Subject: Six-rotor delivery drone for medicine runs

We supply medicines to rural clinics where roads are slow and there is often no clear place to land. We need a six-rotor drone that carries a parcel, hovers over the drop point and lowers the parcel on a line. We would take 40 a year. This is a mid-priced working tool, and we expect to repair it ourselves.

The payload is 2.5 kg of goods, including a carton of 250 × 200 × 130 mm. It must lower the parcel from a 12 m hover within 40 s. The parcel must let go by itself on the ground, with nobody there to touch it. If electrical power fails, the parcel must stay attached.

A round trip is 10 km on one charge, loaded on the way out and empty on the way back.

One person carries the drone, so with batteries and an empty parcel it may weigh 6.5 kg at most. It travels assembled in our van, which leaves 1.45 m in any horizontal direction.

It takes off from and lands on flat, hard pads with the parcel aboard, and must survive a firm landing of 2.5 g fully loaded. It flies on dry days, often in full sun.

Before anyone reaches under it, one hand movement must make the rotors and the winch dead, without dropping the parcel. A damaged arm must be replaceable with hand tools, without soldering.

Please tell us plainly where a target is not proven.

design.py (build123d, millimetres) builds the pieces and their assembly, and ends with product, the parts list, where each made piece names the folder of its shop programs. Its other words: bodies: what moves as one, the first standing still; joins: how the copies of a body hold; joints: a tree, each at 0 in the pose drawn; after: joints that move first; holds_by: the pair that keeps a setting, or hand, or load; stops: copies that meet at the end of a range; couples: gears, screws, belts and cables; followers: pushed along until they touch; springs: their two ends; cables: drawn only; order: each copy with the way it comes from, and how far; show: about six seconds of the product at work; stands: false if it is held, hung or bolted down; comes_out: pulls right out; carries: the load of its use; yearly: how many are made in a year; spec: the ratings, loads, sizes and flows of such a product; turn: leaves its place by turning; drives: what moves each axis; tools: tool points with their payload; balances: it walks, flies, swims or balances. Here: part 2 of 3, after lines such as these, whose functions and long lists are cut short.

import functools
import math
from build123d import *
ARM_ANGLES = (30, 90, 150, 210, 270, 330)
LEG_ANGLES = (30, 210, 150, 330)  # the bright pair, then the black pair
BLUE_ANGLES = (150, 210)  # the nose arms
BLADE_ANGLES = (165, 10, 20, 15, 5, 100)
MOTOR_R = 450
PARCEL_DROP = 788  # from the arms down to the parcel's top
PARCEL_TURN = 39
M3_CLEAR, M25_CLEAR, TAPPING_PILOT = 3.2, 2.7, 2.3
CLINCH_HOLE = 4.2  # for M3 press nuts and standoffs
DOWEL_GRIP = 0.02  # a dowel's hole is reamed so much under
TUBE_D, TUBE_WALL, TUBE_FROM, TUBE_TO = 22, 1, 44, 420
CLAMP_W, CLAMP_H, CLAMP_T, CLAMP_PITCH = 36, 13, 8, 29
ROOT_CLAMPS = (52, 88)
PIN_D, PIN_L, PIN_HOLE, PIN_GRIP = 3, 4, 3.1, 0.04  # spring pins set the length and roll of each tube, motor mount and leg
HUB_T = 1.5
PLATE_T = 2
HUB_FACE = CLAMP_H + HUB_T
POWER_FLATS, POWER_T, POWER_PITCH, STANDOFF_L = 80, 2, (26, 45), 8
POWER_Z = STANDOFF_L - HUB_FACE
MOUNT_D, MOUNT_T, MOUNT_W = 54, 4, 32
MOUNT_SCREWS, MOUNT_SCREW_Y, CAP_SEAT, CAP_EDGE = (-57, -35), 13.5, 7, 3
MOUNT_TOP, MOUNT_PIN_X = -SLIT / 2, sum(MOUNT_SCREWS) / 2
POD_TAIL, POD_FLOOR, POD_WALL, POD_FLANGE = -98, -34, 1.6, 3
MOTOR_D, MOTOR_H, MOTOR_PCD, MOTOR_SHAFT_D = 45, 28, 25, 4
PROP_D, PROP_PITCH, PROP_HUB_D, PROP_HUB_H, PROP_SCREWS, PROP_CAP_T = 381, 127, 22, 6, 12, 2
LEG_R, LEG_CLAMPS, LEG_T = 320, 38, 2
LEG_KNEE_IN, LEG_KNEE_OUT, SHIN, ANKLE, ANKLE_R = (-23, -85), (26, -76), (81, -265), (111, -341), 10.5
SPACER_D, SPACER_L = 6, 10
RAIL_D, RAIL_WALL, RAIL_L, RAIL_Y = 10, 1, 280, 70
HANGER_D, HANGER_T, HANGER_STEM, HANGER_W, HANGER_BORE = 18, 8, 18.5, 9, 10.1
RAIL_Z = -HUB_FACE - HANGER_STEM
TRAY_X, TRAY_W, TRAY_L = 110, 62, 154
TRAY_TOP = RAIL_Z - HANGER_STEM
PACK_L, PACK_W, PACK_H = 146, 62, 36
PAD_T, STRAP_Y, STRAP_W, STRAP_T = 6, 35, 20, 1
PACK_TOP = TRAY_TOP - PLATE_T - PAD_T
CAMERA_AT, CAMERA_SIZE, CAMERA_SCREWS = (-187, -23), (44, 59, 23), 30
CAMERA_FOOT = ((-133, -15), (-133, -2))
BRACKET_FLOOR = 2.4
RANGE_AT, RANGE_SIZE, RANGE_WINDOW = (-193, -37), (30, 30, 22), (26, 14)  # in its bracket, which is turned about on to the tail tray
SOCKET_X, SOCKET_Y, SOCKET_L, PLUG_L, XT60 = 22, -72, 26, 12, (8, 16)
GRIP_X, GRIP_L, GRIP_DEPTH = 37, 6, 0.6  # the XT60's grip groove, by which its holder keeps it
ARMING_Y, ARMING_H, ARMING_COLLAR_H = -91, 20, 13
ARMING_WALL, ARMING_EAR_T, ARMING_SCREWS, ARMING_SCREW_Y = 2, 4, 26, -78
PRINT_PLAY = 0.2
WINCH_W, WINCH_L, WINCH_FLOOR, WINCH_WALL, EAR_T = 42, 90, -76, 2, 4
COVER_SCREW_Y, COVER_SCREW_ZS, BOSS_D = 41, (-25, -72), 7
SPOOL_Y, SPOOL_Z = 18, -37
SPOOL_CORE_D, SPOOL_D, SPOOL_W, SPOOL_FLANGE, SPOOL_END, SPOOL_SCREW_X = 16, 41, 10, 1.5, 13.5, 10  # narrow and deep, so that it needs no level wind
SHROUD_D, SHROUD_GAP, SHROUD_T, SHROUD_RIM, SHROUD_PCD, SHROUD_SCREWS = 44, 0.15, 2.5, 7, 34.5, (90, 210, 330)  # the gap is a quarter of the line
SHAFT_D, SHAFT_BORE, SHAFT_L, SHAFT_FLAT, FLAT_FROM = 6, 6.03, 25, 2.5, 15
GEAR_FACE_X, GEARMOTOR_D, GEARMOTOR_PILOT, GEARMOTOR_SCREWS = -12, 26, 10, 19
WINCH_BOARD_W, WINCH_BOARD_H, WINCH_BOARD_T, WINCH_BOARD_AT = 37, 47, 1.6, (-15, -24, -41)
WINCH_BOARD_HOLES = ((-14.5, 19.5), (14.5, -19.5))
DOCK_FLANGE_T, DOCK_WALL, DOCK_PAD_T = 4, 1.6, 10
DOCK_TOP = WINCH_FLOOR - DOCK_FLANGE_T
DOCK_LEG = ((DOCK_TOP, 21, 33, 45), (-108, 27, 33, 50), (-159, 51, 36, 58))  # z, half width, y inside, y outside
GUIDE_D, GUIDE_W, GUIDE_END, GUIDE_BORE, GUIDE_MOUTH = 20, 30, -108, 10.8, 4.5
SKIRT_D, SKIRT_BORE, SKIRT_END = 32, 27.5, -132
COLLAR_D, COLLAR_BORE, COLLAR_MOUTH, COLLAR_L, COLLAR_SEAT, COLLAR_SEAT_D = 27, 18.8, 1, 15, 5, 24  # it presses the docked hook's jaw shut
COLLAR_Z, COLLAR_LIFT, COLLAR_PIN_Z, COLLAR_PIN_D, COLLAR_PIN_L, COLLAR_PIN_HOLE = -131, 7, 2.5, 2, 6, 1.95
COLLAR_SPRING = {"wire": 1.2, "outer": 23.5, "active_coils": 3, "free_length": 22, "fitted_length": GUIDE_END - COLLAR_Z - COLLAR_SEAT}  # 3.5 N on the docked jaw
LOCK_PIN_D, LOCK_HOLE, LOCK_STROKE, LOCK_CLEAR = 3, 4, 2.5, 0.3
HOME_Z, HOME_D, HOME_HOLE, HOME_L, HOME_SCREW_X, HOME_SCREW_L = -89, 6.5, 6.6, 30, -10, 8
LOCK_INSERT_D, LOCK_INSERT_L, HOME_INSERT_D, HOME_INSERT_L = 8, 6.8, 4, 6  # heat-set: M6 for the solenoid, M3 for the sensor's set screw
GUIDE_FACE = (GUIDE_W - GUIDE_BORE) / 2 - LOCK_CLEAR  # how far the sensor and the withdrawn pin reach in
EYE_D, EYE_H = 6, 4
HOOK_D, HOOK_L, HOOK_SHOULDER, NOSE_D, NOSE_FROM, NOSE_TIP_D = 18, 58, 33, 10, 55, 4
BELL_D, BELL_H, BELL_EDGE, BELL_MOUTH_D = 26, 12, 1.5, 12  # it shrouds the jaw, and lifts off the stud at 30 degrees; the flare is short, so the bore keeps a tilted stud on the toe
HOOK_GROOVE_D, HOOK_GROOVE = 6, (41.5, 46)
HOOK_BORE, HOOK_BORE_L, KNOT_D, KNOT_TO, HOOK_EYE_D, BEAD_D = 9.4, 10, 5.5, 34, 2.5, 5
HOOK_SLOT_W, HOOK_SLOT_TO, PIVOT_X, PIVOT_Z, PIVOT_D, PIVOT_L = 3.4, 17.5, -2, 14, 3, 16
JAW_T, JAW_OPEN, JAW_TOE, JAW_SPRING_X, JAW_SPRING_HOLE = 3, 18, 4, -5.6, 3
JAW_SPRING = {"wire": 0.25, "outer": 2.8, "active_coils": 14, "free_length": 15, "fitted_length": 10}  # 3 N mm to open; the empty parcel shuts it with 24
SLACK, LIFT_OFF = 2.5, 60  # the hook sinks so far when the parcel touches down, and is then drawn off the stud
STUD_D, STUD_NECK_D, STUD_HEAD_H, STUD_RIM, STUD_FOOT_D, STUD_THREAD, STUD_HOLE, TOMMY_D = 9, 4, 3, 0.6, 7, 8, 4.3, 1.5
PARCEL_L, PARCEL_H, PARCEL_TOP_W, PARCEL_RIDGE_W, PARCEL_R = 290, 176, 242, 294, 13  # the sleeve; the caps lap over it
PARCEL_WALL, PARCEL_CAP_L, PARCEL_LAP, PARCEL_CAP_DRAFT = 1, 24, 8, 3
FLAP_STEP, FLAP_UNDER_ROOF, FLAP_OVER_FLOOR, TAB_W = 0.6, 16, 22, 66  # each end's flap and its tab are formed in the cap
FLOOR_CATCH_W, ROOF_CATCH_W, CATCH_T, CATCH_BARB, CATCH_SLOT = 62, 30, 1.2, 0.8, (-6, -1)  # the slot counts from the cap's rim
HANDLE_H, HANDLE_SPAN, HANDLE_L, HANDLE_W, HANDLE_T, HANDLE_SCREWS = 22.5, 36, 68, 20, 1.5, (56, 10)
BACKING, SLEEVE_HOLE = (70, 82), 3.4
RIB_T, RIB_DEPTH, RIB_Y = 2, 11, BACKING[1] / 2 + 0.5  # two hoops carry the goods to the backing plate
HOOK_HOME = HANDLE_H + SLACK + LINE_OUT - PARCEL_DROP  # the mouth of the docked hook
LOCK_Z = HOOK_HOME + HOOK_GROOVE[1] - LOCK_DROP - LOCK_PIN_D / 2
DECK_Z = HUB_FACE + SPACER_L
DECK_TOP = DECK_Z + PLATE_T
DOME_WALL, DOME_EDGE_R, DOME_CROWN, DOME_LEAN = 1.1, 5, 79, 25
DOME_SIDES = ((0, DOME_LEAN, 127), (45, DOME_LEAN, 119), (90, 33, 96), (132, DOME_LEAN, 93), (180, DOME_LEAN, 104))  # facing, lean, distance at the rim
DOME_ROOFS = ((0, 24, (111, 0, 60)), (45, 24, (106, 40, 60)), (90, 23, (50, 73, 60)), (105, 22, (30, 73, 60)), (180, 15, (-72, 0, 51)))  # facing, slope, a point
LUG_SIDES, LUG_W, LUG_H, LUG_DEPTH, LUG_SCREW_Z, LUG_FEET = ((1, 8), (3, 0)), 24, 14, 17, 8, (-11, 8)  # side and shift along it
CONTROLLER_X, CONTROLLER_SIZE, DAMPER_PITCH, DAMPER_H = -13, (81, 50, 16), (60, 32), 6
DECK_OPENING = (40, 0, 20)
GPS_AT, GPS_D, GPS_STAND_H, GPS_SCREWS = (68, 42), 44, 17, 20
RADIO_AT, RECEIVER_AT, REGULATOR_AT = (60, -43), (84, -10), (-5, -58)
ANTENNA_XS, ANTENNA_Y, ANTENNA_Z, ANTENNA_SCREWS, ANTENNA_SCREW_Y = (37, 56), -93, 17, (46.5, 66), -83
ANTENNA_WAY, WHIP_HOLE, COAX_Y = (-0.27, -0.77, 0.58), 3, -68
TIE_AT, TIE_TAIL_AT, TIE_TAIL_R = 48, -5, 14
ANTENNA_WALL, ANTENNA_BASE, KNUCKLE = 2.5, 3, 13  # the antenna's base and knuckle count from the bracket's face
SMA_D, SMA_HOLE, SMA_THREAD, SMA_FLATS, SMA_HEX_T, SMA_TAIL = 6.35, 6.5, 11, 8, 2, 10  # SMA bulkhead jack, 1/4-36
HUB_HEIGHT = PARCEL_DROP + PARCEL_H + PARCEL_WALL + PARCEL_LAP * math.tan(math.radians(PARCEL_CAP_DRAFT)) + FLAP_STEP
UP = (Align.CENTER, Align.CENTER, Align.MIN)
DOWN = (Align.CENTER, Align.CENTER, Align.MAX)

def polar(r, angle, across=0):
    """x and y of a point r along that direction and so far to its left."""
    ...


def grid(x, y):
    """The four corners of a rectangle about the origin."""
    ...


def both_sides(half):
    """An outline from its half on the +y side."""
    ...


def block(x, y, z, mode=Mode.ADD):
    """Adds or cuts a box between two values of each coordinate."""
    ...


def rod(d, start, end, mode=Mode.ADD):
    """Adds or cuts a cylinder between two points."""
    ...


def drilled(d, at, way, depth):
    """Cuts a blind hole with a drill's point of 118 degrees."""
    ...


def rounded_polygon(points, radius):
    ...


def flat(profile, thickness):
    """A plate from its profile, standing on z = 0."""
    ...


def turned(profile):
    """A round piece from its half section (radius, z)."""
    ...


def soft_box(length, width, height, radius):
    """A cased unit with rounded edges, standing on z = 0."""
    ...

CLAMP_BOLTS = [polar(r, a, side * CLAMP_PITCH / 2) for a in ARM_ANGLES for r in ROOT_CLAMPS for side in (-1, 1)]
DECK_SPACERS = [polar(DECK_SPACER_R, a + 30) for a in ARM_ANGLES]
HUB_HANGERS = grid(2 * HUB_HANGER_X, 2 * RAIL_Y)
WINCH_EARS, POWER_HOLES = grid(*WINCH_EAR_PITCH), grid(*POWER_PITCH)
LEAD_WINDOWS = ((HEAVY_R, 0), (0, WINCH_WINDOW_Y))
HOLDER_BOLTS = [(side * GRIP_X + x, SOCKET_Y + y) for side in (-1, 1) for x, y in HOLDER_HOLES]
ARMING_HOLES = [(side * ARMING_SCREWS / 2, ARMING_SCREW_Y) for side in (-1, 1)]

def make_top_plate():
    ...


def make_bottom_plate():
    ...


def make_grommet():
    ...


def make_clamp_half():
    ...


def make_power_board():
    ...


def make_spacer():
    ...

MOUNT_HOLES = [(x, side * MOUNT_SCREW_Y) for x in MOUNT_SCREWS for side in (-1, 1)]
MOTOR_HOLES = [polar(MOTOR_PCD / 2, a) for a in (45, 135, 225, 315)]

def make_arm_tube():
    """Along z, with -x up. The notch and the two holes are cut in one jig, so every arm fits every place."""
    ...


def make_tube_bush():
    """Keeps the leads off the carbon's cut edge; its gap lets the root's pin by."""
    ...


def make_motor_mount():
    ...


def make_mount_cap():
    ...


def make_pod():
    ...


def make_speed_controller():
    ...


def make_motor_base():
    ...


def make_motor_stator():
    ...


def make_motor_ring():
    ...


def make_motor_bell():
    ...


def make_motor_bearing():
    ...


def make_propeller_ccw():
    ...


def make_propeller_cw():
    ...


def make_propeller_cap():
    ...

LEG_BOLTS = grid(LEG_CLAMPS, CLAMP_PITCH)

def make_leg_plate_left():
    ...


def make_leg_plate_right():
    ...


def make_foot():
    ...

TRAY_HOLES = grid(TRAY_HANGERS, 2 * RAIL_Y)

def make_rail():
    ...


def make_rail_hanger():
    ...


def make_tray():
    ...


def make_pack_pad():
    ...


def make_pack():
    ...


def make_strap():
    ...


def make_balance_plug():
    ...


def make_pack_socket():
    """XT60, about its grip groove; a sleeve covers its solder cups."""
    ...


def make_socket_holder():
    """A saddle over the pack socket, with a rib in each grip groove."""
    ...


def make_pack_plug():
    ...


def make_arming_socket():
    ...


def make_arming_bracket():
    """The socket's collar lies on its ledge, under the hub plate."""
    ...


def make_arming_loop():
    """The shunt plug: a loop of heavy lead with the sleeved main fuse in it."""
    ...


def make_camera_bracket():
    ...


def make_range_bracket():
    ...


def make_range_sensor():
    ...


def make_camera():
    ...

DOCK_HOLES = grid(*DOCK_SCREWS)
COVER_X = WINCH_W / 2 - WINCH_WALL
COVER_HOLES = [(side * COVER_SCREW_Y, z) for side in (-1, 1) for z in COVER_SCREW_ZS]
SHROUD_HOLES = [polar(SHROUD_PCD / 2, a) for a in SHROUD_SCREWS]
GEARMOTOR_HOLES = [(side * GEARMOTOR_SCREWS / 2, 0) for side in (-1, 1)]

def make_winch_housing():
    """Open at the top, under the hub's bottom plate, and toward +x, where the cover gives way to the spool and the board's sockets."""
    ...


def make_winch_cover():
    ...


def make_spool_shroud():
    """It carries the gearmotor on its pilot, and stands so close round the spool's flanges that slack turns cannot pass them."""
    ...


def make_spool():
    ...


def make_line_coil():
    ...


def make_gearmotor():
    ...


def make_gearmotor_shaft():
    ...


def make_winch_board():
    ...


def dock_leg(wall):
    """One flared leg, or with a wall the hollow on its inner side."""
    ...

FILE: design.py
def make_dock():
    g, r, skirt, inside = GUIDE_W / 2, GUIDE_BORE / 2, SKIRT_D / 2, SKIRT_BORE / 2
    seat, tip, stop = WINCH_FLOOR - EYE_H, NOSE_TIP_D / 2, HOOK_HOME + HOOK_L + 0.1  # the winch draws the hook's nose into this cone
    leg = dock_leg(0) - dock_leg(DOCK_WALL)
    with BuildPart() as dock:
        block((-WINCH_W / 2, WINCH_W / 2), (-WINCH_L / 2, WINCH_L / 2), (DOCK_TOP, WINCH_FLOOR))
        add([leg, leg.rotate(Axis.Z, 180)])
        add(turned([(0, DOCK_TOP), (GUIDE_D / 2, DOCK_TOP), (GUIDE_D / 2, GUIDE_END + 1 + skirt - GUIDE_D / 2), (skirt, GUIDE_END + 1), (skirt, SKIRT_END), (0, SKIRT_END)]))
        block((-g, 0), (-7, 7), (GUIDE_END, DOCK_TOP))
        add(turned([(0, WINCH_FLOOR), (EYE_D / 2 + 0.1, WINCH_FLOOR), (EYE_D / 2 + 0.1, seat), (tip, seat), (tip, stop), (r, stop + tip - r), (r, GUIDE_END + GUIDE_MOUTH), (r + GUIDE_MOUTH, GUIDE_END),
                    (inside, GUIDE_END), (inside, SKIRT_END + 1), (inside + 1, SKIRT_END), (0, SKIRT_END)]), mode=Mode.SUBTRACT)
        with BuildSketch(Plane.XZ), Locations((0, COLLAR_Z + COLLAR_PIN_Z + COLLAR_LIFT / 2)):  # the collar's pins run in these
            RectangleRounded(COLLAR_PIN_D + 3 * PRINT_PLAY, COLLAR_LIFT + COLLAR_PIN_D, 0.5)
        extrude(amount=skirt, both=True, mode=Mode.SUBTRACT)
        drilled(LOCK_INSERT_D, (-g, 0, LOCK_Z), (1, 0, 0), LOCK_INSERT_L)
        for d, z in ((LOCK_HOLE, LOCK_Z), (HOME_HOLE, HOME_Z)):
            rod(d, (-g, 0, z), (0, 0, z), Mode.SUBTRACT)
        rod(HOME_INSERT_D, (HOME_SCREW_X, 0, WINCH_FLOOR), (HOME_SCREW_X, 0, HOME_Z), Mode.SUBTRACT)
        for hole in DOCK_HOLES:
            rod(M3_CLEAR, (*hole, DOCK_TOP), (*hole, WINCH_FLOOR), Mode.SUBTRACT)
    return dock.part


def make_dock_collar():
    r, bore, seat = COLLAR_D / 2, COLLAR_BORE / 2, COLLAR_SEAT_D / 2
    with BuildPart() as collar:
        add(turned([(bore + COLLAR_MOUTH, 0), (r, 0), (r, COLLAR_L - 0.5), (r - 0.5, COLLAR_L), (seat, COLLAR_L), (seat, COLLAR_SEAT), (bore, COLLAR_SEAT), (bore, COLLAR_MOUTH)]))
        rod(COLLAR_PIN_HOLE, (0, -r, COLLAR_PIN_Z), (0, r, COLLAR_PIN_Z), Mode.SUBTRACT)
    return collar.part


def coil(spring):
    r, length = spring["outer"] / 2, spring["fitted_length"]
    return turned([(r - spring["wire"], 0), (r, 0), (r, length), (r - spring["wire"], length)])


def make_collar_spring():
    return coil(COLLAR_SPRING)


def dock_pad_profile():
    _, half, inner, outer = DOCK_LEG[-1]
    return rounded_polygon([(-half, inner), (half, inner), (half, outer), (-half, outer)], 1.5)


def make_dock_pad():
    return flat(dock_pad_profile(), DOCK_PAD_T)


def make_line_eye():
    with BuildPart() as eye:
        Cylinder(EYE_D / 2, EYE_H, align=DOWN)
        Hole(1)
        fillet([e for e in eye.edges().filter_by(GeomType.CIRCLE) if e.radius < 2], 1)
    return eye.part


def make_solenoid():
    return turned([(0, -24), (5.5, -24), (5.5, 0), (3, 0), (3, 7), (1.55, 7), (1.55, -14), (0, -14)])


def make_lock_pin():
    r = LOCK_PIN_D / 2
    return turned([(0, -14), (r, -14), (r, GUIDE_FACE - 0.2), (r - 0.2, GUIDE_FACE), (0, GUIDE_FACE)])


def make_home_sensor():
    return turned([(0, -HOME_L), (HOME_D / 2, -HOME_L), (HOME_D / 2, 0), (0, 0)])  # its face at z = 0


# ---------------------------------------------------------------- hook and parcel

HANDLE_HOLES = grid(*HANDLE_SCREWS)
STUD_HEAD = JAW_TOE + SLACK  # the head's underside, above the handle


def hook_outline():
    """From the mouth up to the tip, without the lock's groove."""
    bell, r, nose = BELL_D / 2, HOOK_D / 2, NOSE_D / 2
    return [(bell - 0.5, 0), (bell, 0.5), (bell, BELL_H - BELL_EDGE), (bell - BELL_EDGE, BELL_H), (r, BELL_H), (r, HOOK_SHOULDER), (nose, HOOK_SHOULDER + r - nose), (nose, NOSE_FROM), (NOSE_TIP_D / 2, HOOK_L)]


def make_hook():
    (low, high), eye = HOOK_GROOVE, HOOK_EYE_D / 2
    with BuildPart() as hook:
        add(turned([(0, 0), *hook_outline(), (eye + 0.4, HOOK_L), (eye, HOOK_L - 0.4), (0, HOOK_L - 0.4)]))
        add(turned([(HOOK_GROOVE_D / 2, low), (HOOK_D, low), (HOOK_D, high), (HOOK_GROOVE_D / 2, high)]), mode=Mode.SUBTRACT)
        Cone(BELL_MOUTH_D / 2, 0, BELL_MOUTH_D / 2, align=UP, mode=Mode.SUBTRACT)
        drilled(HOOK_BORE, (0, 0, 0), (0, 0, 1), HOOK_BORE_L)
        drilled(KNOT_D, (0, 0, 0), (0, 0, 1), KNOT_TO)  # the line's bead turns in its point
        Hole(eye)
        block((-BELL_D, BELL_D), (-HOOK_SLOT_W / 2, HOOK_SLOT_W / 2), (0, HOOK_SLOT_TO), Mode.SUBTRACT)
        drilled(JAW_SPRING_HOLE, (JAW_SPRING_X, 0, HOOK_SLOT_TO), (0, 0, 1), JAW_SPRING["fitted_length"])
        rod(PIVOT_D - DOWEL_GRIP, (PIVOT_X, -HOOK_D, PIVOT_Z), (PIVOT_X, HOOK_D, PIVOT_Z), Mode.SUBTRACT)
    return hook.part


BEAD_Z = KNOT_TO + 0.3 * KNOT_D - BEAD_D / 2 / math.sin(math.radians(59))


def make_line_bead():
    """The line goes twice through it and is tied, so no knot bears on the hook."""
    with BuildPart() as bead:
        Sphere(BEAD_D / 2)
        Hole(1.5 / 2)
    return bead.part


def make_jaw_spring():
    return coil(JAW_SPRING)


def jaw_profile():
    """About its pivot, which lies beyond the stud's axis, so the load draws the toe in against any friction.

    The tail bears on the slot's end when shut, the back when open. Only the back stands out of the bell, and a push on it shuts the jaw.
    """
    back, toe = HOOK_SLOT_TO - PIVOT_Z, JAW_TOE - PIVOT_Z
    tip, clear, horn, tail = (x - PIVOT_X for x in (STUD_NECK_D / 2 + 0.4, HOOK_BORE / 2 + 0.2, BELL_D / 2 - 0.5, 0.4 - HOOK_D / 2))
    slope, under = math.tan(math.radians(JAW_OPEN)), HOOK_BORE_L + 0.3 - PIVOT_Z
    on_back = lambda x: (x, back / math.cos(math.radians(JAW_OPEN)) - x * slope)
    with BuildSketch() as jaw:
        add(rounded_polygon([(tip, toe), (tip, toe - 0.8), (tip + 2, toe - 2.4), (clear + 3, toe - 2.4), (horn, under), on_back(horn), on_back(1.5), (-1.5, back), (tail, back), (tail, -0.5), (-2, -3.2), (1, under), (clear, under), (clear, toe)], 0.3))
        Circle(PIVOT_D / 2 + 0.05, mode=Mode.SUBTRACT)
    return jaw.sketch


def make_jaw():
    return flat(jaw_profile(), JAW_T)


def stud_head():
    """A cone that cams the toe aside, on a rim too thin to wedge in the hook."""
    r = STUD_D / 2
    return [(r, STUD_HEAD), (r, STUD_HEAD + STUD_RIM), (r - STUD_HEAD_H + STUD_RIM, STUD_HEAD + STUD_HEAD_H)]


def make_stud():
    neck, foot = STUD_NECK_D / 2, STUD_FOOT_D / 2
    with BuildPart() as stud:
        add(turned([(0, -STUD_THREAD), (1.5, -STUD_THREAD), (2, 0.5 - STUD_THREAD), (2, -HANDLE_T), (1.5, -HANDLE_T), (1.5, 0),  # M4, with its relief
                    (foot, 0), (foot, 1), (neck, 1), (neck, STUD_HEAD), *stud_head(), (0, STUD_HEAD + STUD_HEAD_H)]))
        rod(TOMMY_D, (-neck, 0, STUD_HEAD / 2), (neck, 0, STUD_HEAD / 2), Mode.SUBTRACT)  # a pin holds it here while its nut is tightened
    return stud.part


def make_handle():
    x, end, t = HANDLE_SPAN / 2, HANDLE_L / 2, HANDLE_T
    with BuildPart() as handle:
        with BuildSketch(Plane.XZ) as hat:
            Polygon((-end, 0), (t - x, 0), (t - x, HANDLE_H - t), (x - t, HANDLE_H - t), (x - t, 0), (end, 0), (end, t), (x, t), (x, HANDLE_H), (-x, HANDLE_H), (-x, t), (-end, t), align=None)
            for corners, radius in ((((x, t), (x - t, HANDLE_H - t)), t), (((x - t, 0), (x, HANDLE_H)), 2 * t)):
                fillet([v for v in hat.vertices() if any(math.dist((abs(v.X), v.Y), c) < 1e-6 for c in corners)], radius)
        extrude(amount=HANDLE_W / 2, both=True)
        fillet([e for e in handle.edges().filter_by(Axis.Z) if abs(e.center().X) > end - 0.1], 2)
        Hole(STUD_HOLE / 2)
        with Locations(*HANDLE_HOLES):
            Hole(M3_CLEAR / 2)
    return handle.part


def backing_plate_profile():
    with BuildSketch() as plate:
        RectangleRounded(*BACKING, 4)
        with GridLocations(BACKING[0] / 2 - 4, BACKING[1] / 2 + 4, 2, 2):
            RectangleRounded(23, 23, 5, mode=Mode.SUBTRACT)
        with Locations(*HANDLE_HOLES):
            Circle(M3_CLEAR / 2, mode=Mode.SUBTRACT)
    return plate.sketch


def make_backing_plate():
    return flat(backing_plate_profile(), HANDLE_T)


def parcel_core():
    """The centres of the six rounded corners of the parcel's section (x, z), about its middle."""
    slant = math.atan2(PARCEL_RIDGE_W - PARCEL_TOP_W, PARCEL_H)
    top, ridge, z = PARCEL_TOP_W / 2 - PARCEL_R * math.tan(math.pi / 4 - slant / 2), PARCEL_RIDGE_W / 2 - PARCEL_R / math.cos(slant), PARCEL_H / 2 - PARCEL_R
    return [(top, z), (-top, z), (-ridge, 0), (-top, -z), (top, -z), (ridge, 0)]


SLEEVE_L = PARCEL_L - 2 * (PARCEL_CAP_L - PARCEL_LAP)
SEAM, SEAM_X = 0.4, 60  # the sleeve's two ends meet along its roof
CAP_RIM_Y = PARCEL_L / 2 - PARCEL_CAP_L
CAP_CORNER = PARCEL_CAP_L - PARCEL_WALL - PARCEL_R  # where a cap's wall begins to round over, from its rim
CATCH_SLOT_YS = [side * (CAP_RIM_Y + sum(CATCH_SLOT) / 2) for side in (-1, 1)]


def parcel_section(inset):
    return Face(Wire.make_polygon(parcel_core()).offset_2d(PARCEL_R - inset))


def catch_slot(catch_width):
    return catch_width + 2, CATCH_SLOT[1] - CATCH_SLOT[0]


def make_parcel_sleeve():
    with BuildPart() as sleeve:
        with BuildSketch(Plane.XZ):
            add(parcel_section(0))
            add(parcel_section(PARCEL_WALL), mode=Mode.SUBTRACT)
            with Locations((SEAM_X, PARCEL_H / 2)):
                Rectangle(SEAM, 4 * PARCEL_WALL, mode=Mode.SUBTRACT)
        extrude(amount=SLEEVE_L / 2, both=True)
        for x, y in HANDLE_HOLES:
            rod(SLEEVE_HOLE, (x, y, 0), (x, y, PARCEL_H), Mode.SUBTRACT)
        for width, z in ((FLOOR_CATCH_W, -PARCEL_H / 2), (ROOF_CATCH_W, PARCEL_H / 2)):
            with Locations(*[(0, y, z) for y in CATCH_SLOT_YS]):
                Box(*catch_slot(width), 4 * PARCEL_WALL, mode=Mode.SUBTRACT)
    return sleeve.part


def parcel_rib_profile():
    with BuildSketch() as rib:
        add(parcel_section(PARCEL_WALL))
        add(Face(Wire.make_polygon(parcel_core()).offset_2d(-PARCEL_WALL - RIB_DEPTH, kind=Kind.INTERSECTION).offset_2d(PARCEL_R)), mode=Mode.SUBTRACT)
    return rib.sketch


def make_parcel_rib():
    return flat(parcel_rib_profile(), RIB_T)


def cap_skin(grow):
    """The plain end cap's inside, grown so far. Its rim is at z = 0, and it wedges on the sleeve's end."""
    slope, core = math.tan(math.radians(PARCEL_CAP_DRAFT)), Wire.make_polygon(parcel_core())
    sections = [Pos(0, 0, z) * core.offset_2d((PARCEL_LAP - z) * slope, kind=Kind.INTERSECTION) for z in (-20, CAP_CORNER)]
    return offset(Solid.make_loft(sections, ruled=True), PARCEL_R + grow, kind=Kind.ARC)


def parcel_cap_body(wall):
    """The end cap's inside with its raised flap and tab, grown by a wall; y is up."""
    edge, heights = 0.6 * (PARCEL_WALL - wall), (-2 * PARCEL_CAP_L, 2 * PARCEL_CAP_L)
    plain, raised = cap_skin(wall), cap_skin(wall + FLAP_STEP)
    with BuildPart() as body:
        block((-PARCEL_RIDGE_W, PARCEL_RIDGE_W), (FLAP_OVER_FLOOR + edge - PARCEL_H / 2, PARCEL_H / 2 - FLAP_UNDER_ROOF - edge), heights)
        block((edge - TAB_W / 2, TAB_W / 2 - edge), (-PARCEL_H, 0), heights)
        add(raised, mode=Mode.INTERSECT)
        add(plain)
    return body.part


def make_parcel_cap():
    outside, inside = parcel_cap_body(PARCEL_WALL), parcel_cap_body(0)
    with BuildPart() as cap:
        add(outside)
        add(inside, mode=Mode.SUBTRACT)
        split(bisect_by=Plane.XY)
    return cap.part


def parcel_catch(width, step):
    """Bonded in a cap's corner; its barb clicks into the sleeve's slot, and a finger presses it out. x runs outward from the rim, y in from the sleeve's outside."""
    centre = (CAP_CORNER, PARCEL_R + (CAP_CORNER - PARCEL_LAP) * math.tan(math.radians(PARCEL_CAP_DRAFT)))
    low, (tip, barb) = PARCEL_WALL + 0.1, (CATCH_SLOT[0] + 0.5, CATCH_SLOT[1] - PRINT_PLAY)
    high, depth, radius = low + CATCH_T, PARCEL_WALL - CATCH_BARB, PARCEL_R + step
    back = CAP_CORNER + radius - 2
    with BuildPart() as catch:
        with BuildSketch():
            Polygon((tip, high), (tip, low + 0.4), (barb - 1, depth), (barb, depth), (barb, low), (back, low), (back, 9), (back - 2, 9), (CAP_CORNER + 3, high), align=None)
            with BuildSketch(mode=Mode.PRIVATE) as corner, Locations(centre):
                Circle(radius)
                Rectangle(PARCEL_CAP_L, 3 * radius, align=(Align.MAX, Align.CENTER))
            add(corner.sketch, mode=Mode.INTERSECT)
        extrude(amount=width / 2, both=True)
    return catch.part


def make_floor_catch():
    return parcel_catch(FLOOR_CATCH_W, FLAP_STEP)


def make_roof_catch():
    return parcel_catch(ROOF_CATCH_W, 0)


# ---------------------------------------------------------------- deck, dome and what lies under it


def dome_planes():
    """The dome's facets, each with its normal outward."""
    planes = [Plane.XY.offset(DOME_CROWN)]
    facets = [(facing, 90 - lean, (*polar(distance, facing), DECK_Z)) for facing, lean, distance in DOME_SIDES] + list(DOME_ROOFS)
    for facing, slope, (x, y, z) in facets:
        nx, ny = polar(math.sin(math.radians(slope)), facing)
        planes += [Plane(origin=(x, side * y, z), z_dir=(nx, side * ny, math.cos(math.radians(slope)))) for side in ((1, -1) if facing % 180 else (1,))]
    return planes


def dome_body(inset):
    """The dome as a solid, so far inside its skin; it runs on below the rim."""
    core = Solid.make_box(400, 400, 200, Plane((-200, -200, 0)))
    for plane in dome_planes():
        core = core.split(plane.offset(-DOME_EDGE_R), keep=Keep.BOTTOM)
    return offset(core, DOME_EDGE_R - inset, kind=Kind.ARC)


def lug_places():
    """On the deck against the dome's four diagonal sides, x outward."""
    places = []
    for index, shift in LUG_SIDES:
        facing, lean, distance = DOME_SIDES[index]
        inside = distance - DOME_WALL / math.cos(math.radians(lean)) - PLATE_T * math.tan(math.radians(lean))
        places += [Pos(*polar(inside, side * facing, -side * shift), DECK_TOP) * Rot(0, 0, side * facing) for side in (1, -1)]
    return places


LUG_SCREW = Pos(-LUG_SCREW_Z * math.tan(math.radians(DOME_LEAN)), 0, LUG_SCREW_Z) * Rot(0, 90 - DOME_LEAN, 0)  # on the lug's slanted face, z outward
LUG_HOLES = [(LUG_FEET[0], side * LUG_FEET[1]) for side in (-1, 1)]


def make_dome():
    outside, inside = dome_body(0), dome_body(DOME_WALL)
    with BuildPart() as dome:
        add(outside)
        add(inside, mode=Mode.SUBTRACT)
        split(bisect_by=Plane.XY.offset(DECK_Z))
        with Locations(*[place * LUG_SCREW for place in lug_places()]):
            Cylinder(M3_CLEAR / 2, 6, mode=Mode.SUBTRACT)
        rod(WHIP_HOLE, (*RECEIVER_AT, DECK_TOP), (*RECEIVER_AT, DOME_CROWN), Mode.SUBTRACT)  # the whip
    return dome.part


def make_dome_lug():
    with BuildPart() as lug:
        with BuildSketch(Plane.XZ):
            lean = math.tan(math.radians(DOME_LEAN))
            Polygon((-2 * lean, 0), (-2 * lean, 2), (-LUG_H * lean, LUG_H), (-LUG_DEPTH + 4, LUG_H), (-LUG_DEPTH, LUG_H - 4), (-LUG_DEPTH, 0), align=None)
        extrude(amount=LUG_W / 2, both=True)
        with Locations(LUG_SCREW):
            Cylinder(TAPPING_PILOT / 2, 9.5, align=DOWN, mode=Mode.SUBTRACT)
        with Locations(*LUG_HOLES):
            Cylinder(TAPPING_PILOT / 2, 9, align=UP, mode=Mode.SUBTRACT)
    return lug.part


GPS_HOLES = [(side * GPS_SCREWS / 2, 0) for side in (-1, 1)]


def deck_profile():
    lines = [(facing, distance - (DOME_WALL + 0.5) / math.cos(math.radians(lean)) - PLATE_T * math.tan(math.radians(lean))) for facing, lean, distance in DOME_SIDES]
    corners = []
    for (a, d), (b, e) in zip(lines, lines[1:]):
        between = math.radians(b - a)
        corners.append(polar(d, a, (e - d * math.cos(between)) / math.sin(between)))
    lug_holes = [(place * Pos(*hole)).position for place in lug_places() for hole in LUG_HOLES]
    with BuildSketch() as deck:
        add(rounded_polygon(both_sides(corners[::-1]), 8))
        with Locations(*DECK_SPACERS, *[(p.X, p.Y) for p in lug_holes], *[(GPS_AT[0] + x, GPS_AT[1] + y) for x, y in GPS_HOLES], *[(x, ANTENNA_SCREW_Y) for x in ANTENNA_SCREWS]):
            Circle(M3_CLEAR / 2, mode=Mode.SUBTRACT)
        with Locations(DECK_OPENING[:2]):
            SlotOverall(2 * DECK_OPENING[2], DECK_OPENING[2], rotation=90, mode=Mode.SUBTRACT)
        with Locations((sum(ANTENNA_XS) / 2, COAX_Y)):
            SlotOverall(30, 9, mode=Mode.SUBTRACT)
        with Locations((CONTROLLER_X, 0)):  # lightening
            RectangleRounded(40, 50, 8, mode=Mode.SUBTRACT)
        with Locations((0, 58)):
            RectangleRounded(42, 34, 8, mode=Mode.SUBTRACT)
    return deck.sketch


def make_deck():
    return flat(deck_profile(), PLATE_T)


def make_gps_stand():
    with BuildPart() as stand:
        with BuildSketch():
            SlotCenterToCenter(GPS_SCREWS, 9)
            SlotOverall(GPS_SCREWS + 9, 5, rotation=90)
        extrude(amount=GPS_STAND_H - 2)
        with Locations((0, 0, GPS_STAND_H)):
            Cylinder(GPS_SCREWS / 2 + 6, 2, align=DOWN)
        with Locations(*GPS_HOLES):
            Cylinder(TAPPING_PILOT / 2, 9, align=UP, mode=Mode.SUBTRACT)
    return stand.part


def make_gps():
    with BuildPart() as puck:
        Cylinder(GPS_D / 2, 12, align=UP)
        fillet(puck.edges().sort_by(Axis.Z)[-1], 4)
    return puck.part


def make_flight_controller():
    with BuildPart() as unit:
        add(soft_box(*CONTROLLER_SIZE, 3))
        with Locations((-8, 0, CONTROLLER_SIZE[2])), GridLocations(14, 30, 3, 2):  # spare sockets
            Box(4, 10, 4, align=DOWN, mode=Mode.SUBTRACT)
    return unit.part


def make_damper():
    return turned([(0, 0), (6.5, 0), (6.5, 1), (5, 2), (5, DAMPER_H - 2), (6.5, DAMPER_H - 1), (6.5, DAMPER_H), (0, DAMPER_H)])


def make_radio():
    return soft_box(48, 28, 12, 1)


def make_receiver():
    with BuildPart() as unit:
        add(soft_box(24, 32, 12, 1.5))
        rod(4, (0, 0, 6), (0, 0, 12), Mode.SUBTRACT)
    return unit.part


def make_regulator():
    return soft_box(38, 20, 10, 2)


def make_whip():
    return turned([(0, 0), (2, 0), (2, 16), (0.6, 19), (0.6, 160), (1, 160), (1, 166), (0, 166)])


def make_antenna_bracket():
    left, right, back = ANTENNA_XS[0] - 7, ANTENNA_SCREWS[1] + 4, ANTENNA_SCREW_Y + 4
    with BuildPart() as bracket:
        block((left, right), (ANTENNA_Y, ANTENNA_Y + ANTENNA_WALL), (ANTENNA_Z - 6, DECK_Z))
        block((left, right), (ANTENNA_Y, back), (DECK_Z - ANTENNA_WALL, DECK_Z))
        for x in ANTENNA_SCREWS:  # the bosses stand clear of the jacks' hexagons
            block((x - BOSS_D / 2, x + BOSS_D / 2), (ANTENNA_Y, back), (HUB_FACE + 1, DECK_Z))
            rod(TAPPING_PILOT, (x, ANTENNA_SCREW_Y, HUB_FACE), (x, ANTENNA_SCREW_Y, DECK_Z), Mode.SUBTRACT)
        for x in ANTENNA_XS:
            rod(SMA_HOLE, (x, ANTENNA_Y, ANTENNA_Z), (x, ANTENNA_Y + ANTENNA_WALL, ANTENNA_Z), Mode.SUBTRACT)
    return bracket.part


def make_antenna_jack():
    """Its shoulder is at z = 0, its thread toward +z."""
    with BuildPart() as jack:
        with BuildSketch():
            RegularPolygon(SMA_FLATS / 2, 6, major_radius=False)
        extrude(amount=-SMA_HEX_T)
        Cylinder(SMA_D / 2, SMA_THREAD, align=UP)
        Cylinder(2, SMA_TAIL, align=DOWN)
    return jack.part


def make_jack_nut():
    with BuildPart() as nut:
        with BuildSketch():
            RegularPolygon(SMA_FLATS / 2, 6, major_radius=False)
            Circle(SMA_D / 2, mode=Mode.SUBTRACT)
        extrude(amount=SMA_HEX_T)
    return nut.part


ANTENNA_ROD = Location(Plane(origin=(0, -KNUCKLE, 0), z_dir=ANTENNA_WAY, x_dir=Vector(0, 0, 1).cross(Vector(ANTENNA_WAY))))


def antenna(length, d):
    with BuildPart() as aerial:
        rod(9, (0, -ANTENNA_BASE, 0), (0, -KNUCKLE, 0))
        with Locations((0, -KNUCKLE, 0)):
            Sphere(5.2)
        with Locations(ANTENNA_ROD):
            add(turned([(0, 0), (d / 2, 0), (d / 2, 0.6 * length), (0.35 * d, length - 2), (0.2 * d, length), (0, length)]))
        rod(SMA_D, (0, 0, 0), (0, ANTENNA_WALL - SMA_THREAD, 0), Mode.SUBTRACT)
    return aerial.part


def make_antenna_tie():
    with BuildPart() as tie:
        Cylinder(5.5, 2.5, align=UP)
        block((4.5, 9.5), (-2.2, 2.2), (-1, 3.5))
        with BuildSketch(Plane.XZ.offset(-1.2)), Locations((TIE_TAIL_AT, 1.5 - TIE_TAIL_R)):  # its uncut tail curls back toward the dome
            Circle(TIE_TAIL_R + 0.5)
            Circle(TIE_TAIL_R - 0.5, mode=Mode.SUBTRACT)
            Rectangle(2 * TIE_TAIL_R, 3 * TIE_TAIL_R, align=(Align.MAX, Align.CENTER), mode=Mode.INTERSECT)
        extrude(amount=2.4)
        Hole(4.5)
    return tie.part


def make_antenna():
    return antenna(170, 9)


def make_stub_antenna():
    return antenna(22, 7)


# ---------------------------------------------------------------- standard parts


def screw(d, length, head, key):
    """A screw from its head's half section, with a hexagon socket."""
    top = head[-1][1]
    with BuildPart() as piece:
        add(turned([(0, -length), (0.38 * d, -length), (d / 2, 0.12 * d - length), (d / 2, 0), *head, (0, top)]))
        with BuildSketch(Plane.XY.offset(top)):
            RegularPolygon(key / 2, 6, major_radius=False)
        extrude(amount=-0.55 * top, mode=Mode.SUBTRACT)
    return piece.part


def make_button_screw(length):
    return screw(3, length, [(2.85, 0), (2.85, 0.25), (2.6, 0.66), (2, 1.25), (1.25, 1.65)], 2)


def make_cap_screw(d, length):
    head, key = {2.5: (2.25, 2), 3: (2.75, 2.5)}[d]
    return screw(d, length, [(head, 0), (head, 0.9 * d), (head - 0.1 * d, d)], key)


def make_tapping_screw(length):
    with BuildPart() as piece:
        add(turned([(0, -length), (0.3, -length), (1.45, 2.3 - length), (1.45, 0), (2.75, 0), (2.75, 1.4), (1.8, 2.4), (0, 2.4)]))
        with Locations((0, 0, 2.4)):
            Box(3, 0.7, 1.3, align=DOWN, mode=Mode.SUBTRACT)
            Box(0.7, 3, 1.3, align=DOWN, mode=Mode.SUBTRACT)
    return piece.part


def make_set_screw(d, length):
    with BuildPart() as piece:
        add(turned([(0, -length), (0.38 * d, -length), (d / 2, 0.12 * d - length), (d / 2, 0), (0, 0)]))
        with BuildSketch():
            RegularPolygon(d / 4, 6, major_radius=False)
        extrude(amount=-d / 2, mode=Mode.SUBTRACT)
    return piece.part


def make_lock_nut(d):
    flats, hexagon, height = {3: (5.5, 2.4, 4), 4: (7, 3.2, 5)}[d]
    with BuildPart() as nut:
        with BuildSketch():
            RegularPolygon(flats / 2, 6, major_radius=False)
        extrude(amount=hexagon)
        with Locations((0, 0, hexagon)):
            Cone(0.47 * flats, 0.4 * flats, height - hexagon, align=UP)
        Hole(d / 2)
    return nut.part


def make_press_nut():
    return turned([(1.5, -0.9), (CLINCH_HOLE / 2, -0.9), (CLINCH_HOLE / 2, 0), (3.15, 0), (3.15, 1.5), (1.5, 1.5)])


def make_standoff():
    return turned([(1.5, 0), (CLINCH_HOLE / 2, 0), (CLINCH_HOLE / 2, STANDOFF_L), (1.5, STANDOFF_L)])


def make_insert(d, outer, length):
    return turned([(d / 2, -length), (outer / 2, -length), (outer / 2, 0), (d / 2, 0)])


def make_spring_pin():
    """ISO 8752, as sprung into its hole."""
    r = (PIN_D + PIN_GRIP) / 2
    return turned([(0.9, 0), (r, 0), (r, 0.5 - PIN_L), (r - 0.2, -PIN_L), (0.9, -PIN_L)])


def make_dowel(d, length):
    return turned([(0, 0), (0.4 * d, 0), (d / 2, 0.1 * d), (d / 2, length - 0.1 * d), (0.4 * d, length), (0, length)])


# ---------------------------------------------------------------- places

FLIP = Rot(180, 0, 0)
HUB = Pos(0, 0, HUB_HEIGHT)
ARMS = [HUB * Rot(0, 0, a) for a in ARM_ANGLES]
MOUNTS = [arm * Pos(MOTOR_R, 0, 0) for arm in ARMS]
MOTORS = [mount * Pos(0, 0, MOUNT_TOP) for mount in MOUNTS]
ROTORS = [motor * Rot(0, 0, blade - a) for motor, blade, a in zip(MOTORS, BLADE_ANGLES, ARM_ANGLES)]
LEGS = [HUB * Rot(0, 0, a) * Pos(LEG_R, 0, 0) for a in LEG_ANGLES]
TO_LEFT, TO_RIGHT = Rot(-90, 0, 0), Rot(90, 0, 0)  # z along +y and along -y
TRAYS = [HUB * Pos(side * TRAY_X, 0, 0) for side in (-1, 1)]
HANGERS = [HUB * Pos(x, y, RAIL_Z) * Rot(0, 0, 180 * (y < 0)) for x, y in HUB_HANGERS]
HANGERS += [tray * Pos(x, y, RAIL_Z) * Rot(0, 0, 180 * (y < 0)) * Rot(0, 180, 0) for tray in TRAYS for x, y in TRAY_HOLES]
TO_TAIL = Location(Plane.YZ)  # z along +x, y up
SPOOL = HUB * Pos(0, SPOOL_Y, SPOOL_Z) * TO_TAIL
WINCH_BOARD = HUB * Pos(*WINCH_BOARD_AT) * TO_TAIL
COVER = HUB * Pos(COVER_X, 0, 0) * TO_TAIL
LOCK, HOME = (HUB * Pos(-GUIDE_W / 2, 0, z) * Rot(0, 90, 0) for z in (LOCK_Z, HOME_Z))
COLLAR = HUB * Pos(0, 0, COLLAR_Z)
SOCKETS = [HUB * Pos(side * GRIP_X, SOCKET_Y, -CLAMP_H) for side in (-1, 1)]

ARMING = HUB * Pos(0, ARMING_Y, -HUB_FACE)
ANTENNAS = [HUB * Pos(x, ANTENNA_Y, ANTENNA_Z) for x in ANTENNA_XS]
DECK = HUB * Pos(0, 0, DECK_TOP)
LUGS = [HUB * place for place in lug_places()]
PARCEL = HUB * Pos(0, 0, -PARCEL_DROP) * Rot(0, 0, PARCEL_TURN)
PARCEL_MIDDLE = PARCEL * Pos(0, 0, -PARCEL_H / 2)
PARCEL_ENDS = [PARCEL_MIDDLE * Rot(0, 0, turn) * TO_RIGHT for turn in (180, 0)]  # z outward, y up
HOOK = HUB * Pos(0, 0, HANDLE_H + SLACK - PARCEL_DROP) * Rot(0, 0, 180)

if __name__ == "__main__":
    clamp_half, spacer, hanger, lock_nut, press_nut = make_clamp_half(), make_spacer(), make_rail_hanger(), make_lock_nut(3), make_press_nut()
    tube, mount, mount_cap, pod, controller = make_arm_tube(), make_motor_mount(), make_mount_cap(), make_pod(), make_speed_controller()
    base, stator, ring, bell, motor_bearing = make_motor_base(), make_motor_stator(), make_motor_ring(), make_motor_bell(), make_motor_bearing()
    ccw, cw, propeller_cap = make_propeller_ccw(), make_propeller_cw(), make_propeller_cap()
    leg_left, leg_right, foot = make_leg_plate_left(), make_leg_plate_right(), make_foot()
    rail, tray, pack_pad, pack, strap = make_rail(), make_tray(), make_pack_pad(), make_pack(), make_strap()
    socket, holder, plug, balance_plug = make_pack_socket(), make_socket_holder(), make_pack_plug(), make_balance_plug()
    grommet, spring_pin, jack, jack_nut = make_grommet(), make_spring_pin(), make_antenna_jack(), make_jack_nut()
    rib, floor_catch, roof_catch, collar_pin = make_parcel_rib(), make_floor_catch(), make_roof_catch(), make_dowel(COLLAR_PIN_D, COLLAR_PIN_L)
    dock_pad, parcel_cap, lug, damper, standoff = make_dock_pad(), make_parcel_cap(), make_dome_lug(), make_damper(), make_standoff()
    m3x35, m3x20, m3x16, m3x10, m3x8, m3x6 = (make_button_screw(length) for length in (35, 20, 16, 10, 8, 6))
    cap_screw, pod_screw, motor_screw, propeller_screw = make_cap_screw(2.5, 12), make_cap_screw(2.5, 8), make_cap_screw(3, 8), make_cap_screw(3, 12)
    short_screw, tapping_screw, dock_screw, set_screw = make_tapping_screw(6.5), make_tapping_screw(9.5), make_tapping_screw(13), make_set_screw(3, 4)
    bush = make_tube_bush()
    blue = [m for m, a in zip(MOUNTS, ARM_ANGLES) if a in BLUE_ANGLES]
    black = [m for m, a in zip(MOUNTS, ARM_ANGLES) if a not in BLUE_ANGLES]
    leg_points = [(*hole, CLAMP_H + LEG_T) for hole in LEG_BOLTS], [(*hole, SPACER_L / 2 + LEG_T) for hole in (SHIN, ANKLE)]
    assembly = Compound(children=[
        HUB * Pos(0, 0, -HUB_FACE) * make_bottom_plate(),  # Bottom plate-1
        HUB * Pos(0, 0, CLAMP_H) * make_top_plate(),  # Top plate-1
        *[arm * Pos(r, 0, 0) * turn * clamp_half for turn in (FLIP, Location()) for arm in ARMS for r in ROOT_CLAMPS],  # Clamp half
        *[HUB * Pos(x, y, HUB_FACE) * m3x35 for x, y in CLAMP_BOLTS],  # Hub screw
        *[HUB * Pos(x, y, -HUB_FACE) * FLIP * lock_nut for x, y in CLAMP_BOLTS],  # Hub nut
        *[HUB * Pos(x, y, -CLAMP_H) * press_nut for x, y in WINCH_EARS + ARMING_HOLES],  # Press nut
        *[HUB * Pos(x, y, CLAMP_H) * FLIP * press_nut for x, y in DECK_SPACERS],  # Press nut
        *[HUB * Pos(x, y, -HUB_FACE) * standoff for x, y in POWER_HOLES],  # Standoff
        *[HUB * Pos(x, y, -HUB_FACE) * grommet for x, y in LEAD_WINDOWS],  # Grommet
        HUB * Pos(0, 0, POWER_Z) * make_power_board(),  # Power board-1
        *[HUB * Pos(x, y, POWER_Z + POWER_T) * m3x6 for x, y in POWER_HOLES],  # Board screw
        *[arm * Pos(TUBE_FROM, 0, 0) * Rot(0, 90, 0) * tube for arm in ARMS],  # Arm tube
        *[arm * Pos(r, 0, 0) * Rot(0, 0, turn) * Rot(0, 90, 0) * bush for arm in ARMS for r, turn in ((TUBE_FROM, 0), (TUBE_TO, 180))],  # Tube bush
        *[arm * Pos(ROOT_CLAMPS[0], 0, CLAMP_H) * spring_pin for arm in ARMS],  # Root pin
        *[place * Pos(MOUNT_PIN_X, 0, -CLAMP_H) * FLIP * spring_pin for place in MOUNTS],  # Mount pin
        *[leg * Pos(LEG_CLAMPS / 2, CLAMP_H, 0) * TO_LEFT * spring_pin for leg in LEGS],  # Leg pin
        *[place * mount for place in black],  # Motor mount
        *[place * mount for place in blue],  # Blue motor mount
        *[place * mount_cap for place in black],  # Mount cap
        *[place * mount_cap for place in blue],  # Blue mount cap
        *[place * Pos(x, y, CAP_SEAT) * cap_screw for place in MOUNTS for x, y in MOUNT_HOLES],  # Cap screw
        *[place * pod for place in MOUNTS],  # Pod
        *[place * controller for place in MOUNTS],  # Speed controller
        *[place * Pos(x, y, -CLAMP_H - POD_FLANGE) * FLIP * pod_screw for place in MOUNTS for x, y in MOUNT_HOLES],  # Pod screw
        *[place * base for place in MOTORS],  # Motor base
        *[place * stator for place in MOTORS],  # Motor stator
        *[place * Pos(0, 0, z) * motor_bearing for place in MOTORS for z in (2, 16)],  # Motor bearing
        *[place * ring for place in ROTORS],  # Magnet ring
        *[place * bell for place in ROTORS],  # Motor bell
        *[place * Pos(x, y, -MOUNT_T) * FLIP * motor_screw for place in MOTORS for x, y in MOTOR_HOLES],  # Motor screw
        *[place * Pos(0, 0, MOTOR_H) * ccw for place in ROTORS[::2]],  # Propeller CCW
        *[place * Pos(0, 0, MOTOR_H) * cw for place in ROTORS[1::2]],  # Propeller CW
        *[place * Pos(0, 0, MOTOR_H + PROP_HUB_H) * propeller_cap for place in ROTORS],  # Propeller cap
        *[place * Pos(side * PROP_SCREWS / 2, 0, MOTOR_H + PROP_HUB_H + PROP_CAP_T) * propeller_screw for place in ROTORS for side in (-1, 1)],  # Propeller screw
        *[leg * Pos(side * LEG_CLAMPS / 2, 0, 0) * turn * clamp_half for leg in LEGS for turn in (TO_LEFT, TO_RIGHT) for side in (-1, 1)],  # Clamp half
        *[leg * leg_left for leg in LEGS[:2]],  # Bright left leg plate
        *[leg * leg_right for leg in LEGS[:2]],  # Bright right leg plate
        *[leg * leg_left for leg in LEGS[2:]],  # Black left leg plate
        *[leg * leg_right for leg in LEGS[2:]],  # Black right leg plate
        *[leg * Pos(x, -SPACER_L / 2, z) * TO_LEFT * spacer for leg in LEGS for x, z in (SHIN, ANKLE)],  # Spacer
        *[leg * Pos(ANKLE[0], 0, ANKLE[1]) * TO_LEFT * foot for leg in LEGS],  # Foot
        *[leg * Pos(x, y, z) * TO_LEFT * m3x35 for leg in LEGS for x, z, y in leg_points[0]],  # Leg screw
        *[leg * Pos(x, y, z) * TO_LEFT * m3x20 for leg in LEGS for x, z, y in leg_points[1]],  # Shin screw
        *[leg * Pos(x, -y, z) * TO_RIGHT * lock_nut for leg in LEGS for x, z, y in leg_points[0] + leg_points[1]],  # Leg nut
        *[HUB * Pos(0, side * RAIL_Y, RAIL_Z) * Rot(0, 90, 0) * rail for side in (-1, 1)],  # Rail
        *[place * hanger for place in HANGERS],  # Rail hanger
        *[place * Pos(0, 0, HANGER_STEM + plate) * m3x8 for place, plate in zip(HANGERS, [HUB_T] * 4 + [PLATE_T] * 8)],  # Hanger screw
        *[place * Pos(0, RAIL_D / 2 + 4, 0) * TO_LEFT * set_screw for place in HANGERS],  # Hanger set screw
        *[place * Pos(0, 0, TRAY_TOP - PLATE_T) * Rot(0, 0, turn) * tray for place, turn in zip(TRAYS, (0, 180))],  # Tray
        *[place * Pos(0, side * STRAP_Y, PACK_TOP) * pack_pad for place in TRAYS for side in (-1, 1)],  # Pack pad
        *[place * Pos(0, 0, PACK_TOP - PACK_H) * pack for place in TRAYS],  # Pack
        *[place * Pos(0, side * STRAP_Y, PACK_TOP - PACK_H) * strap for place in TRAYS for side in (-1, 1)],  # Strap
        *[HUB * Pos(side * (TRAY_X + 27), -PACK_L / 2 - 3, PACK_TOP - 10) * balance_plug for side in (-1, 1)],  # Balance plug
        *[place * Rot(0, 0, turn) * socket for place, turn in zip(SOCKETS, (180, 0))],  # Pack socket
        *[place * holder for place in SOCKETS],  # Socket holder
        *[HUB * Pos(x, y, -HUB_FACE) * FLIP * tapping_screw for x, y in HOLDER_BOLTS],  # Holder screw
        *[HUB * Pos(side * (SOCKET_X + SOCKET_L), SOCKET_Y, -CLAMP_H) * Rot(0, 0, 90 - 90 * side) * plug for side in (-1, 1)],  # Pack plug
        ARMING * make_arming_socket(),  # Arming socket-1
        ARMING * make_arming_bracket(),  # Arming bracket-1
        *[HUB * Pos(x, y, -HUB_FACE - ARMING_EAR_T) * FLIP * m3x8 for x, y in ARMING_HOLES],  # Arming screw
        ARMING * Pos(0, 0, -ARMING_H) * make_arming_loop(),  # Arming loop-1
        HUB * Pos(0, 0, TRAY_TOP) * make_camera_bracket(),  # Camera bracket-1
        HUB * Pos(*CAMERA_AT, TRAY_TOP) * make_camera(),  # Camera-1
        *[HUB * Pos(CAMERA_AT[0], CAMERA_AT[1] + side * CAMERA_SCREWS / 2, TRAY_TOP + BRACKET_FLOOR) * m3x8 for side in (-1, 1)],  # Camera screw
        *[HUB * Pos(side * x, side * y, TRAY_TOP - PLATE_T) * FLIP * tapping_screw for side in (1, -1) for x, y in CAMERA_FOOT],  # Bracket screw
        HUB * Rot(0, 0, 180) * Pos(0, 0, TRAY_TOP) * make_range_bracket(),  # Range bracket-1
        HUB * Rot(0, 0, 180) * Pos(*RANGE_AT, TRAY_TOP + BRACKET_FLOOR) * make_range_sensor(),  # Range sensor-1
        HUB * make_winch_housing(),  # Winch housing-1
        *[HUB * Pos(x, y, -HUB_FACE - EAR_T) * FLIP * m3x8 for x, y in WINCH_EARS],  # Winch screw
        COVER * make_winch_cover(),  # Winch cover-1
        *[COVER * Pos(y, z, WINCH_WALL) * tapping_screw for y, z in COVER_HOLES],  # Cover screw
        SPOOL * make_spool_shroud(),  # Spool shroud-1
        *[SPOOL * Pos(u, v, GEAR_FACE_X + SHROUD_T) * tapping_screw for u, v in SHROUD_HOLES],  # Shroud screw
        SPOOL * make_spool(),  # Spool-1
        SPOOL * make_line_coil(),  # Line coil-1
        SPOOL * Pos(0, SHAFT_FLAT + 5, SPOOL_SCREW_X) * TO_LEFT * make_set_screw(4, 5),  # Spool set screw-1
        SPOOL * Pos(0, 0, GEAR_FACE_X) * make_gearmotor(),  # Gearmotor-1
        SPOOL * Pos(0, 0, GEAR_FACE_X) * make_gearmotor_shaft(),  # Gearmotor shaft-1
        *[SPOOL * Pos(u, v, GEAR_FACE_X + SHROUD_T) * m3x8 for u, v in GEARMOTOR_HOLES],  # Gearmotor screw
        WINCH_BOARD * make_winch_board(),  # Winch board-1
        *[WINCH_BOARD * Pos(u, v, WINCH_BOARD_T) * short_screw for u, v in WINCH_BOARD_HOLES],  # Winch board screw
        HUB * make_dock(),  # Dock-1
        *[HUB * Pos(x, y, DOCK_TOP) * FLIP * dock_screw for x, y in DOCK_HOLES],  # Dock screw
        *[HUB * Rot(0, 0, turn) * Pos(0, 0, DOCK_LEG[-1][0] - DOCK_PAD_T) * dock_pad for turn in (0, 180)],  # Dock pad
        HUB * Pos(0, 0, WINCH_FLOOR) * make_line_eye(),  # Line eye-1
        COLLAR * make_dock_collar(),  # Dock collar-1
        COLLAR * Pos(0, 0, COLLAR_SEAT) * make_collar_spring(),  # Collar spring-1
        *[COLLAR * Pos(0, 0, COLLAR_PIN_Z) * turn * Pos(0, 0, SKIRT_D / 2 - COLLAR_PIN_L) * collar_pin for turn in (TO_LEFT, TO_RIGHT)],  # Collar pin
        LOCK * FLIP * make_insert(6, LOCK_INSERT_D, LOCK_INSERT_L),  # Lock insert-1
        HUB * Pos(HOME_SCREW_X, 0, WINCH_FLOOR) * make_insert(3, HOME_INSERT_D, HOME_INSERT_L),  # Sensor insert-1
        HUB * Pos(HOME_SCREW_X, 0, HOME_Z + HOME_D / 2 + HOME_SCREW_L) * make_set_screw(3, HOME_SCREW_L),  # Sensor set screw-1
        LOCK * make_solenoid(),  # Solenoid-1
        LOCK * make_lock_pin(),  # Lock pin-1
        HOME * Pos(0, 0, GUIDE_FACE) * make_home_sensor(),  # Home sensor-1
        *[HUB * Pos(x, y, HUB_FACE) * spacer for x, y in DECK_SPACERS],  # Spacer
        HUB * Pos(0, 0, DECK_Z) * make_deck(),  # Deck-1
        *[DECK * Pos(x, y) * m3x16 for x, y in DECK_SPACERS],  # Deck screw
        *[DECK * Pos(CONTROLLER_X + x, y) * damper for x, y in grid(*DAMPER_PITCH)],  # Damper
        DECK * Pos(CONTROLLER_X, 0, DAMPER_H) * make_flight_controller(),  # Flight controller-1
        DECK * Pos(*GPS_AT) * make_gps_stand(),  # GPS stand-1
        DECK * Pos(*GPS_AT, GPS_STAND_H) * make_gps(),  # GPS receiver-1
        *[DECK * Pos(*GPS_AT, -PLATE_T) * Pos(x, y) * FLIP * tapping_screw for x, y in GPS_HOLES],  # Stand screw
        DECK * Pos(*RADIO_AT) * make_radio(),  # Radio-1
        DECK * Pos(*RECEIVER_AT) * make_receiver(),  # Receiver-1
        DECK * Pos(*RECEIVER_AT, 6) * make_whip(),  # Whip-1
        DECK * Pos(*REGULATOR_AT) * make_regulator(),  # Regulator-1
        HUB * make_antenna_bracket(),  # Antenna bracket-1
        *[DECK * Pos(x, ANTENNA_SCREW_Y) * tapping_screw for x in ANTENNA_SCREWS],  # Antenna screw
        *[place * Pos(0, ANTENNA_WALL, 0) * TO_RIGHT * jack for place in ANTENNAS],  # Antenna jack
        *[place * TO_RIGHT * jack_nut for place in ANTENNAS],  # Jack nut
        ANTENNAS[0] * make_stub_antenna(),  # Stub antenna-1
        ANTENNAS[1] * make_antenna(),  # Antenna-1
        ANTENNAS[1] * ANTENNA_ROD * Pos(0, 0, TIE_AT) * make_antenna_tie(),  # Antenna tie-1
        *[place * lug for place in LUGS],  # Dome lug
        *[place * Pos(x, y, -PLATE_T) * FLIP * tapping_screw for place in LUGS for x, y in LUG_HOLES],  # Lug screw
        HUB * make_dome(),  # Dome-1
        *[place * LUG_SCREW * Pos(0, 0, DOME_WALL) * tapping_screw for place in LUGS],  # Dome screw
        HOOK * make_hook(),  # Hook-1
        HOOK * Pos(0, 0, BEAD_Z) * make_line_bead(),  # Line bead-1
        HOOK * Pos(PIVOT_X, -PIVOT_L / 2, PIVOT_Z) * TO_LEFT * make_dowel(PIVOT_D, PIVOT_L),  # Jaw pin-1
        HOOK * Pos(PIVOT_X, JAW_T / 2, PIVOT_Z) * TO_RIGHT * make_jaw(),  # Jaw-1
        HOOK * Pos(JAW_SPRING_X, 0, HOOK_SLOT_TO) * make_jaw_spring(),  # Jaw spring-1
        PARCEL * Pos(0, 0, HANDLE_H) * make_stud(),  # Stud-1
        PARCEL * Pos(0, 0, HANDLE_H - HANDLE_T) * FLIP * make_lock_nut(4),  # Stud nut-1
        PARCEL * make_handle(),  # Handle-1
        PARCEL * Pos(0, 0, -PARCEL_WALL - HANDLE_T) * make_backing_plate(),  # Backing plate-1
        *[PARCEL * Pos(x, y, HANDLE_T) * m3x10 for x, y in HANDLE_HOLES],  # Handle screw
        *[PARCEL * Pos(x, y, -PARCEL_WALL - HANDLE_T) * FLIP * lock_nut for x, y in HANDLE_HOLES],  # Handle nut
        PARCEL_MIDDLE * make_parcel_sleeve(),  # Parcel sleeve-1
        *[end * Pos(0, 0, RIB_Y) * rib for end in PARCEL_ENDS],  # Parcel rib
        *[end * Pos(0, 0, CAP_RIM_Y) * parcel_cap for end in PARCEL_ENDS],  # Parcel cap
        *[end * Pos(0, -PARCEL_H / 2, CAP_RIM_Y) * Rot(0, -90, 0) * floor_catch for end in PARCEL_ENDS],  # Floor catch
        *[end * Rot(0, 0, 180) * Pos(0, -PARCEL_H / 2, CAP_RIM_Y) * Rot(0, -90, 0) * roof_catch for end in PARCEL_ENDS],  # Roof catch
    ])


# ---------------------------------------------------------------- product

CARBON, PRINTED, WHITE, RED = "#232327 plastic", "#26262b plastic", "#f4f4f4 plastic", "#d8202c plastic"
BLACK, BLUE, BRIGHT = "#1d1d21 anodised", "#1f7fd6 anodised", "aluminium"
MOTOR = "brushless outrunner motor 4010, 400 rpm/V, 22.2 V 450 W"
GEARMOTOR = "DC gear motor 26 mm, 24 V 40 W, 16:1, ball-bearing output for 140 N, with encoder and spring-applied brake 0.06 N m, released by 24 V 3 W"
SOLENOID = "tubular latch solenoid 24 V 3 W, spring-extended, M6 nose"
SPRING_PIN = "spring pin ISO 8752 3 x 4, stainless"


def made(folder, material, finish):
    return {"folder": folder, "material": material, "finish": finish}


def bought(name, finish, material, grams, **more):
    return {"bought": name, "finish": finish, "material": material, "grams": grams, **more}


def standard(name, finish="stainless steel"):
    return {"bought": name, "finish": finish}


def thread(d, start, end, male=False):
    return {"male": male, "d": d, "pitch": {3: 0.5, 6: 1, SMA_D: round(25.4 / 36, 3)}[d], "from": list(start), "to": list(end)}


def copies(name, first, last=None):
    return [f"{name}-{n}" for n in range(first, (last or first) + 1)]


def share(name, index, each):
    """The copies that belong to the arm or leg of that index."""
    return copies(name, index * each + 1, (index + 1) * each)


def point(place, *at):
    return [round(v, 3) for v in (place * Pos(*at)).position]


def way(place, *direction):
    return [round(v, 5) for v in ((place * Pos(*direction)).position - place.position).normalized()]


def put(names, direction=None, travel=40, **more):
    step = {"put": [names] if isinstance(names, str) else list(names), **more}
    return {**step, "from": list(direction), "travel": travel} if direction else step


def cable(d, finish, place, *route):
    """A cable on the airframe through (point, direction) pairs."""
    return {"d": d, "finish": finish, "through": [["airframe", point(place, *at), way(place, *to)] for at, to in route]}
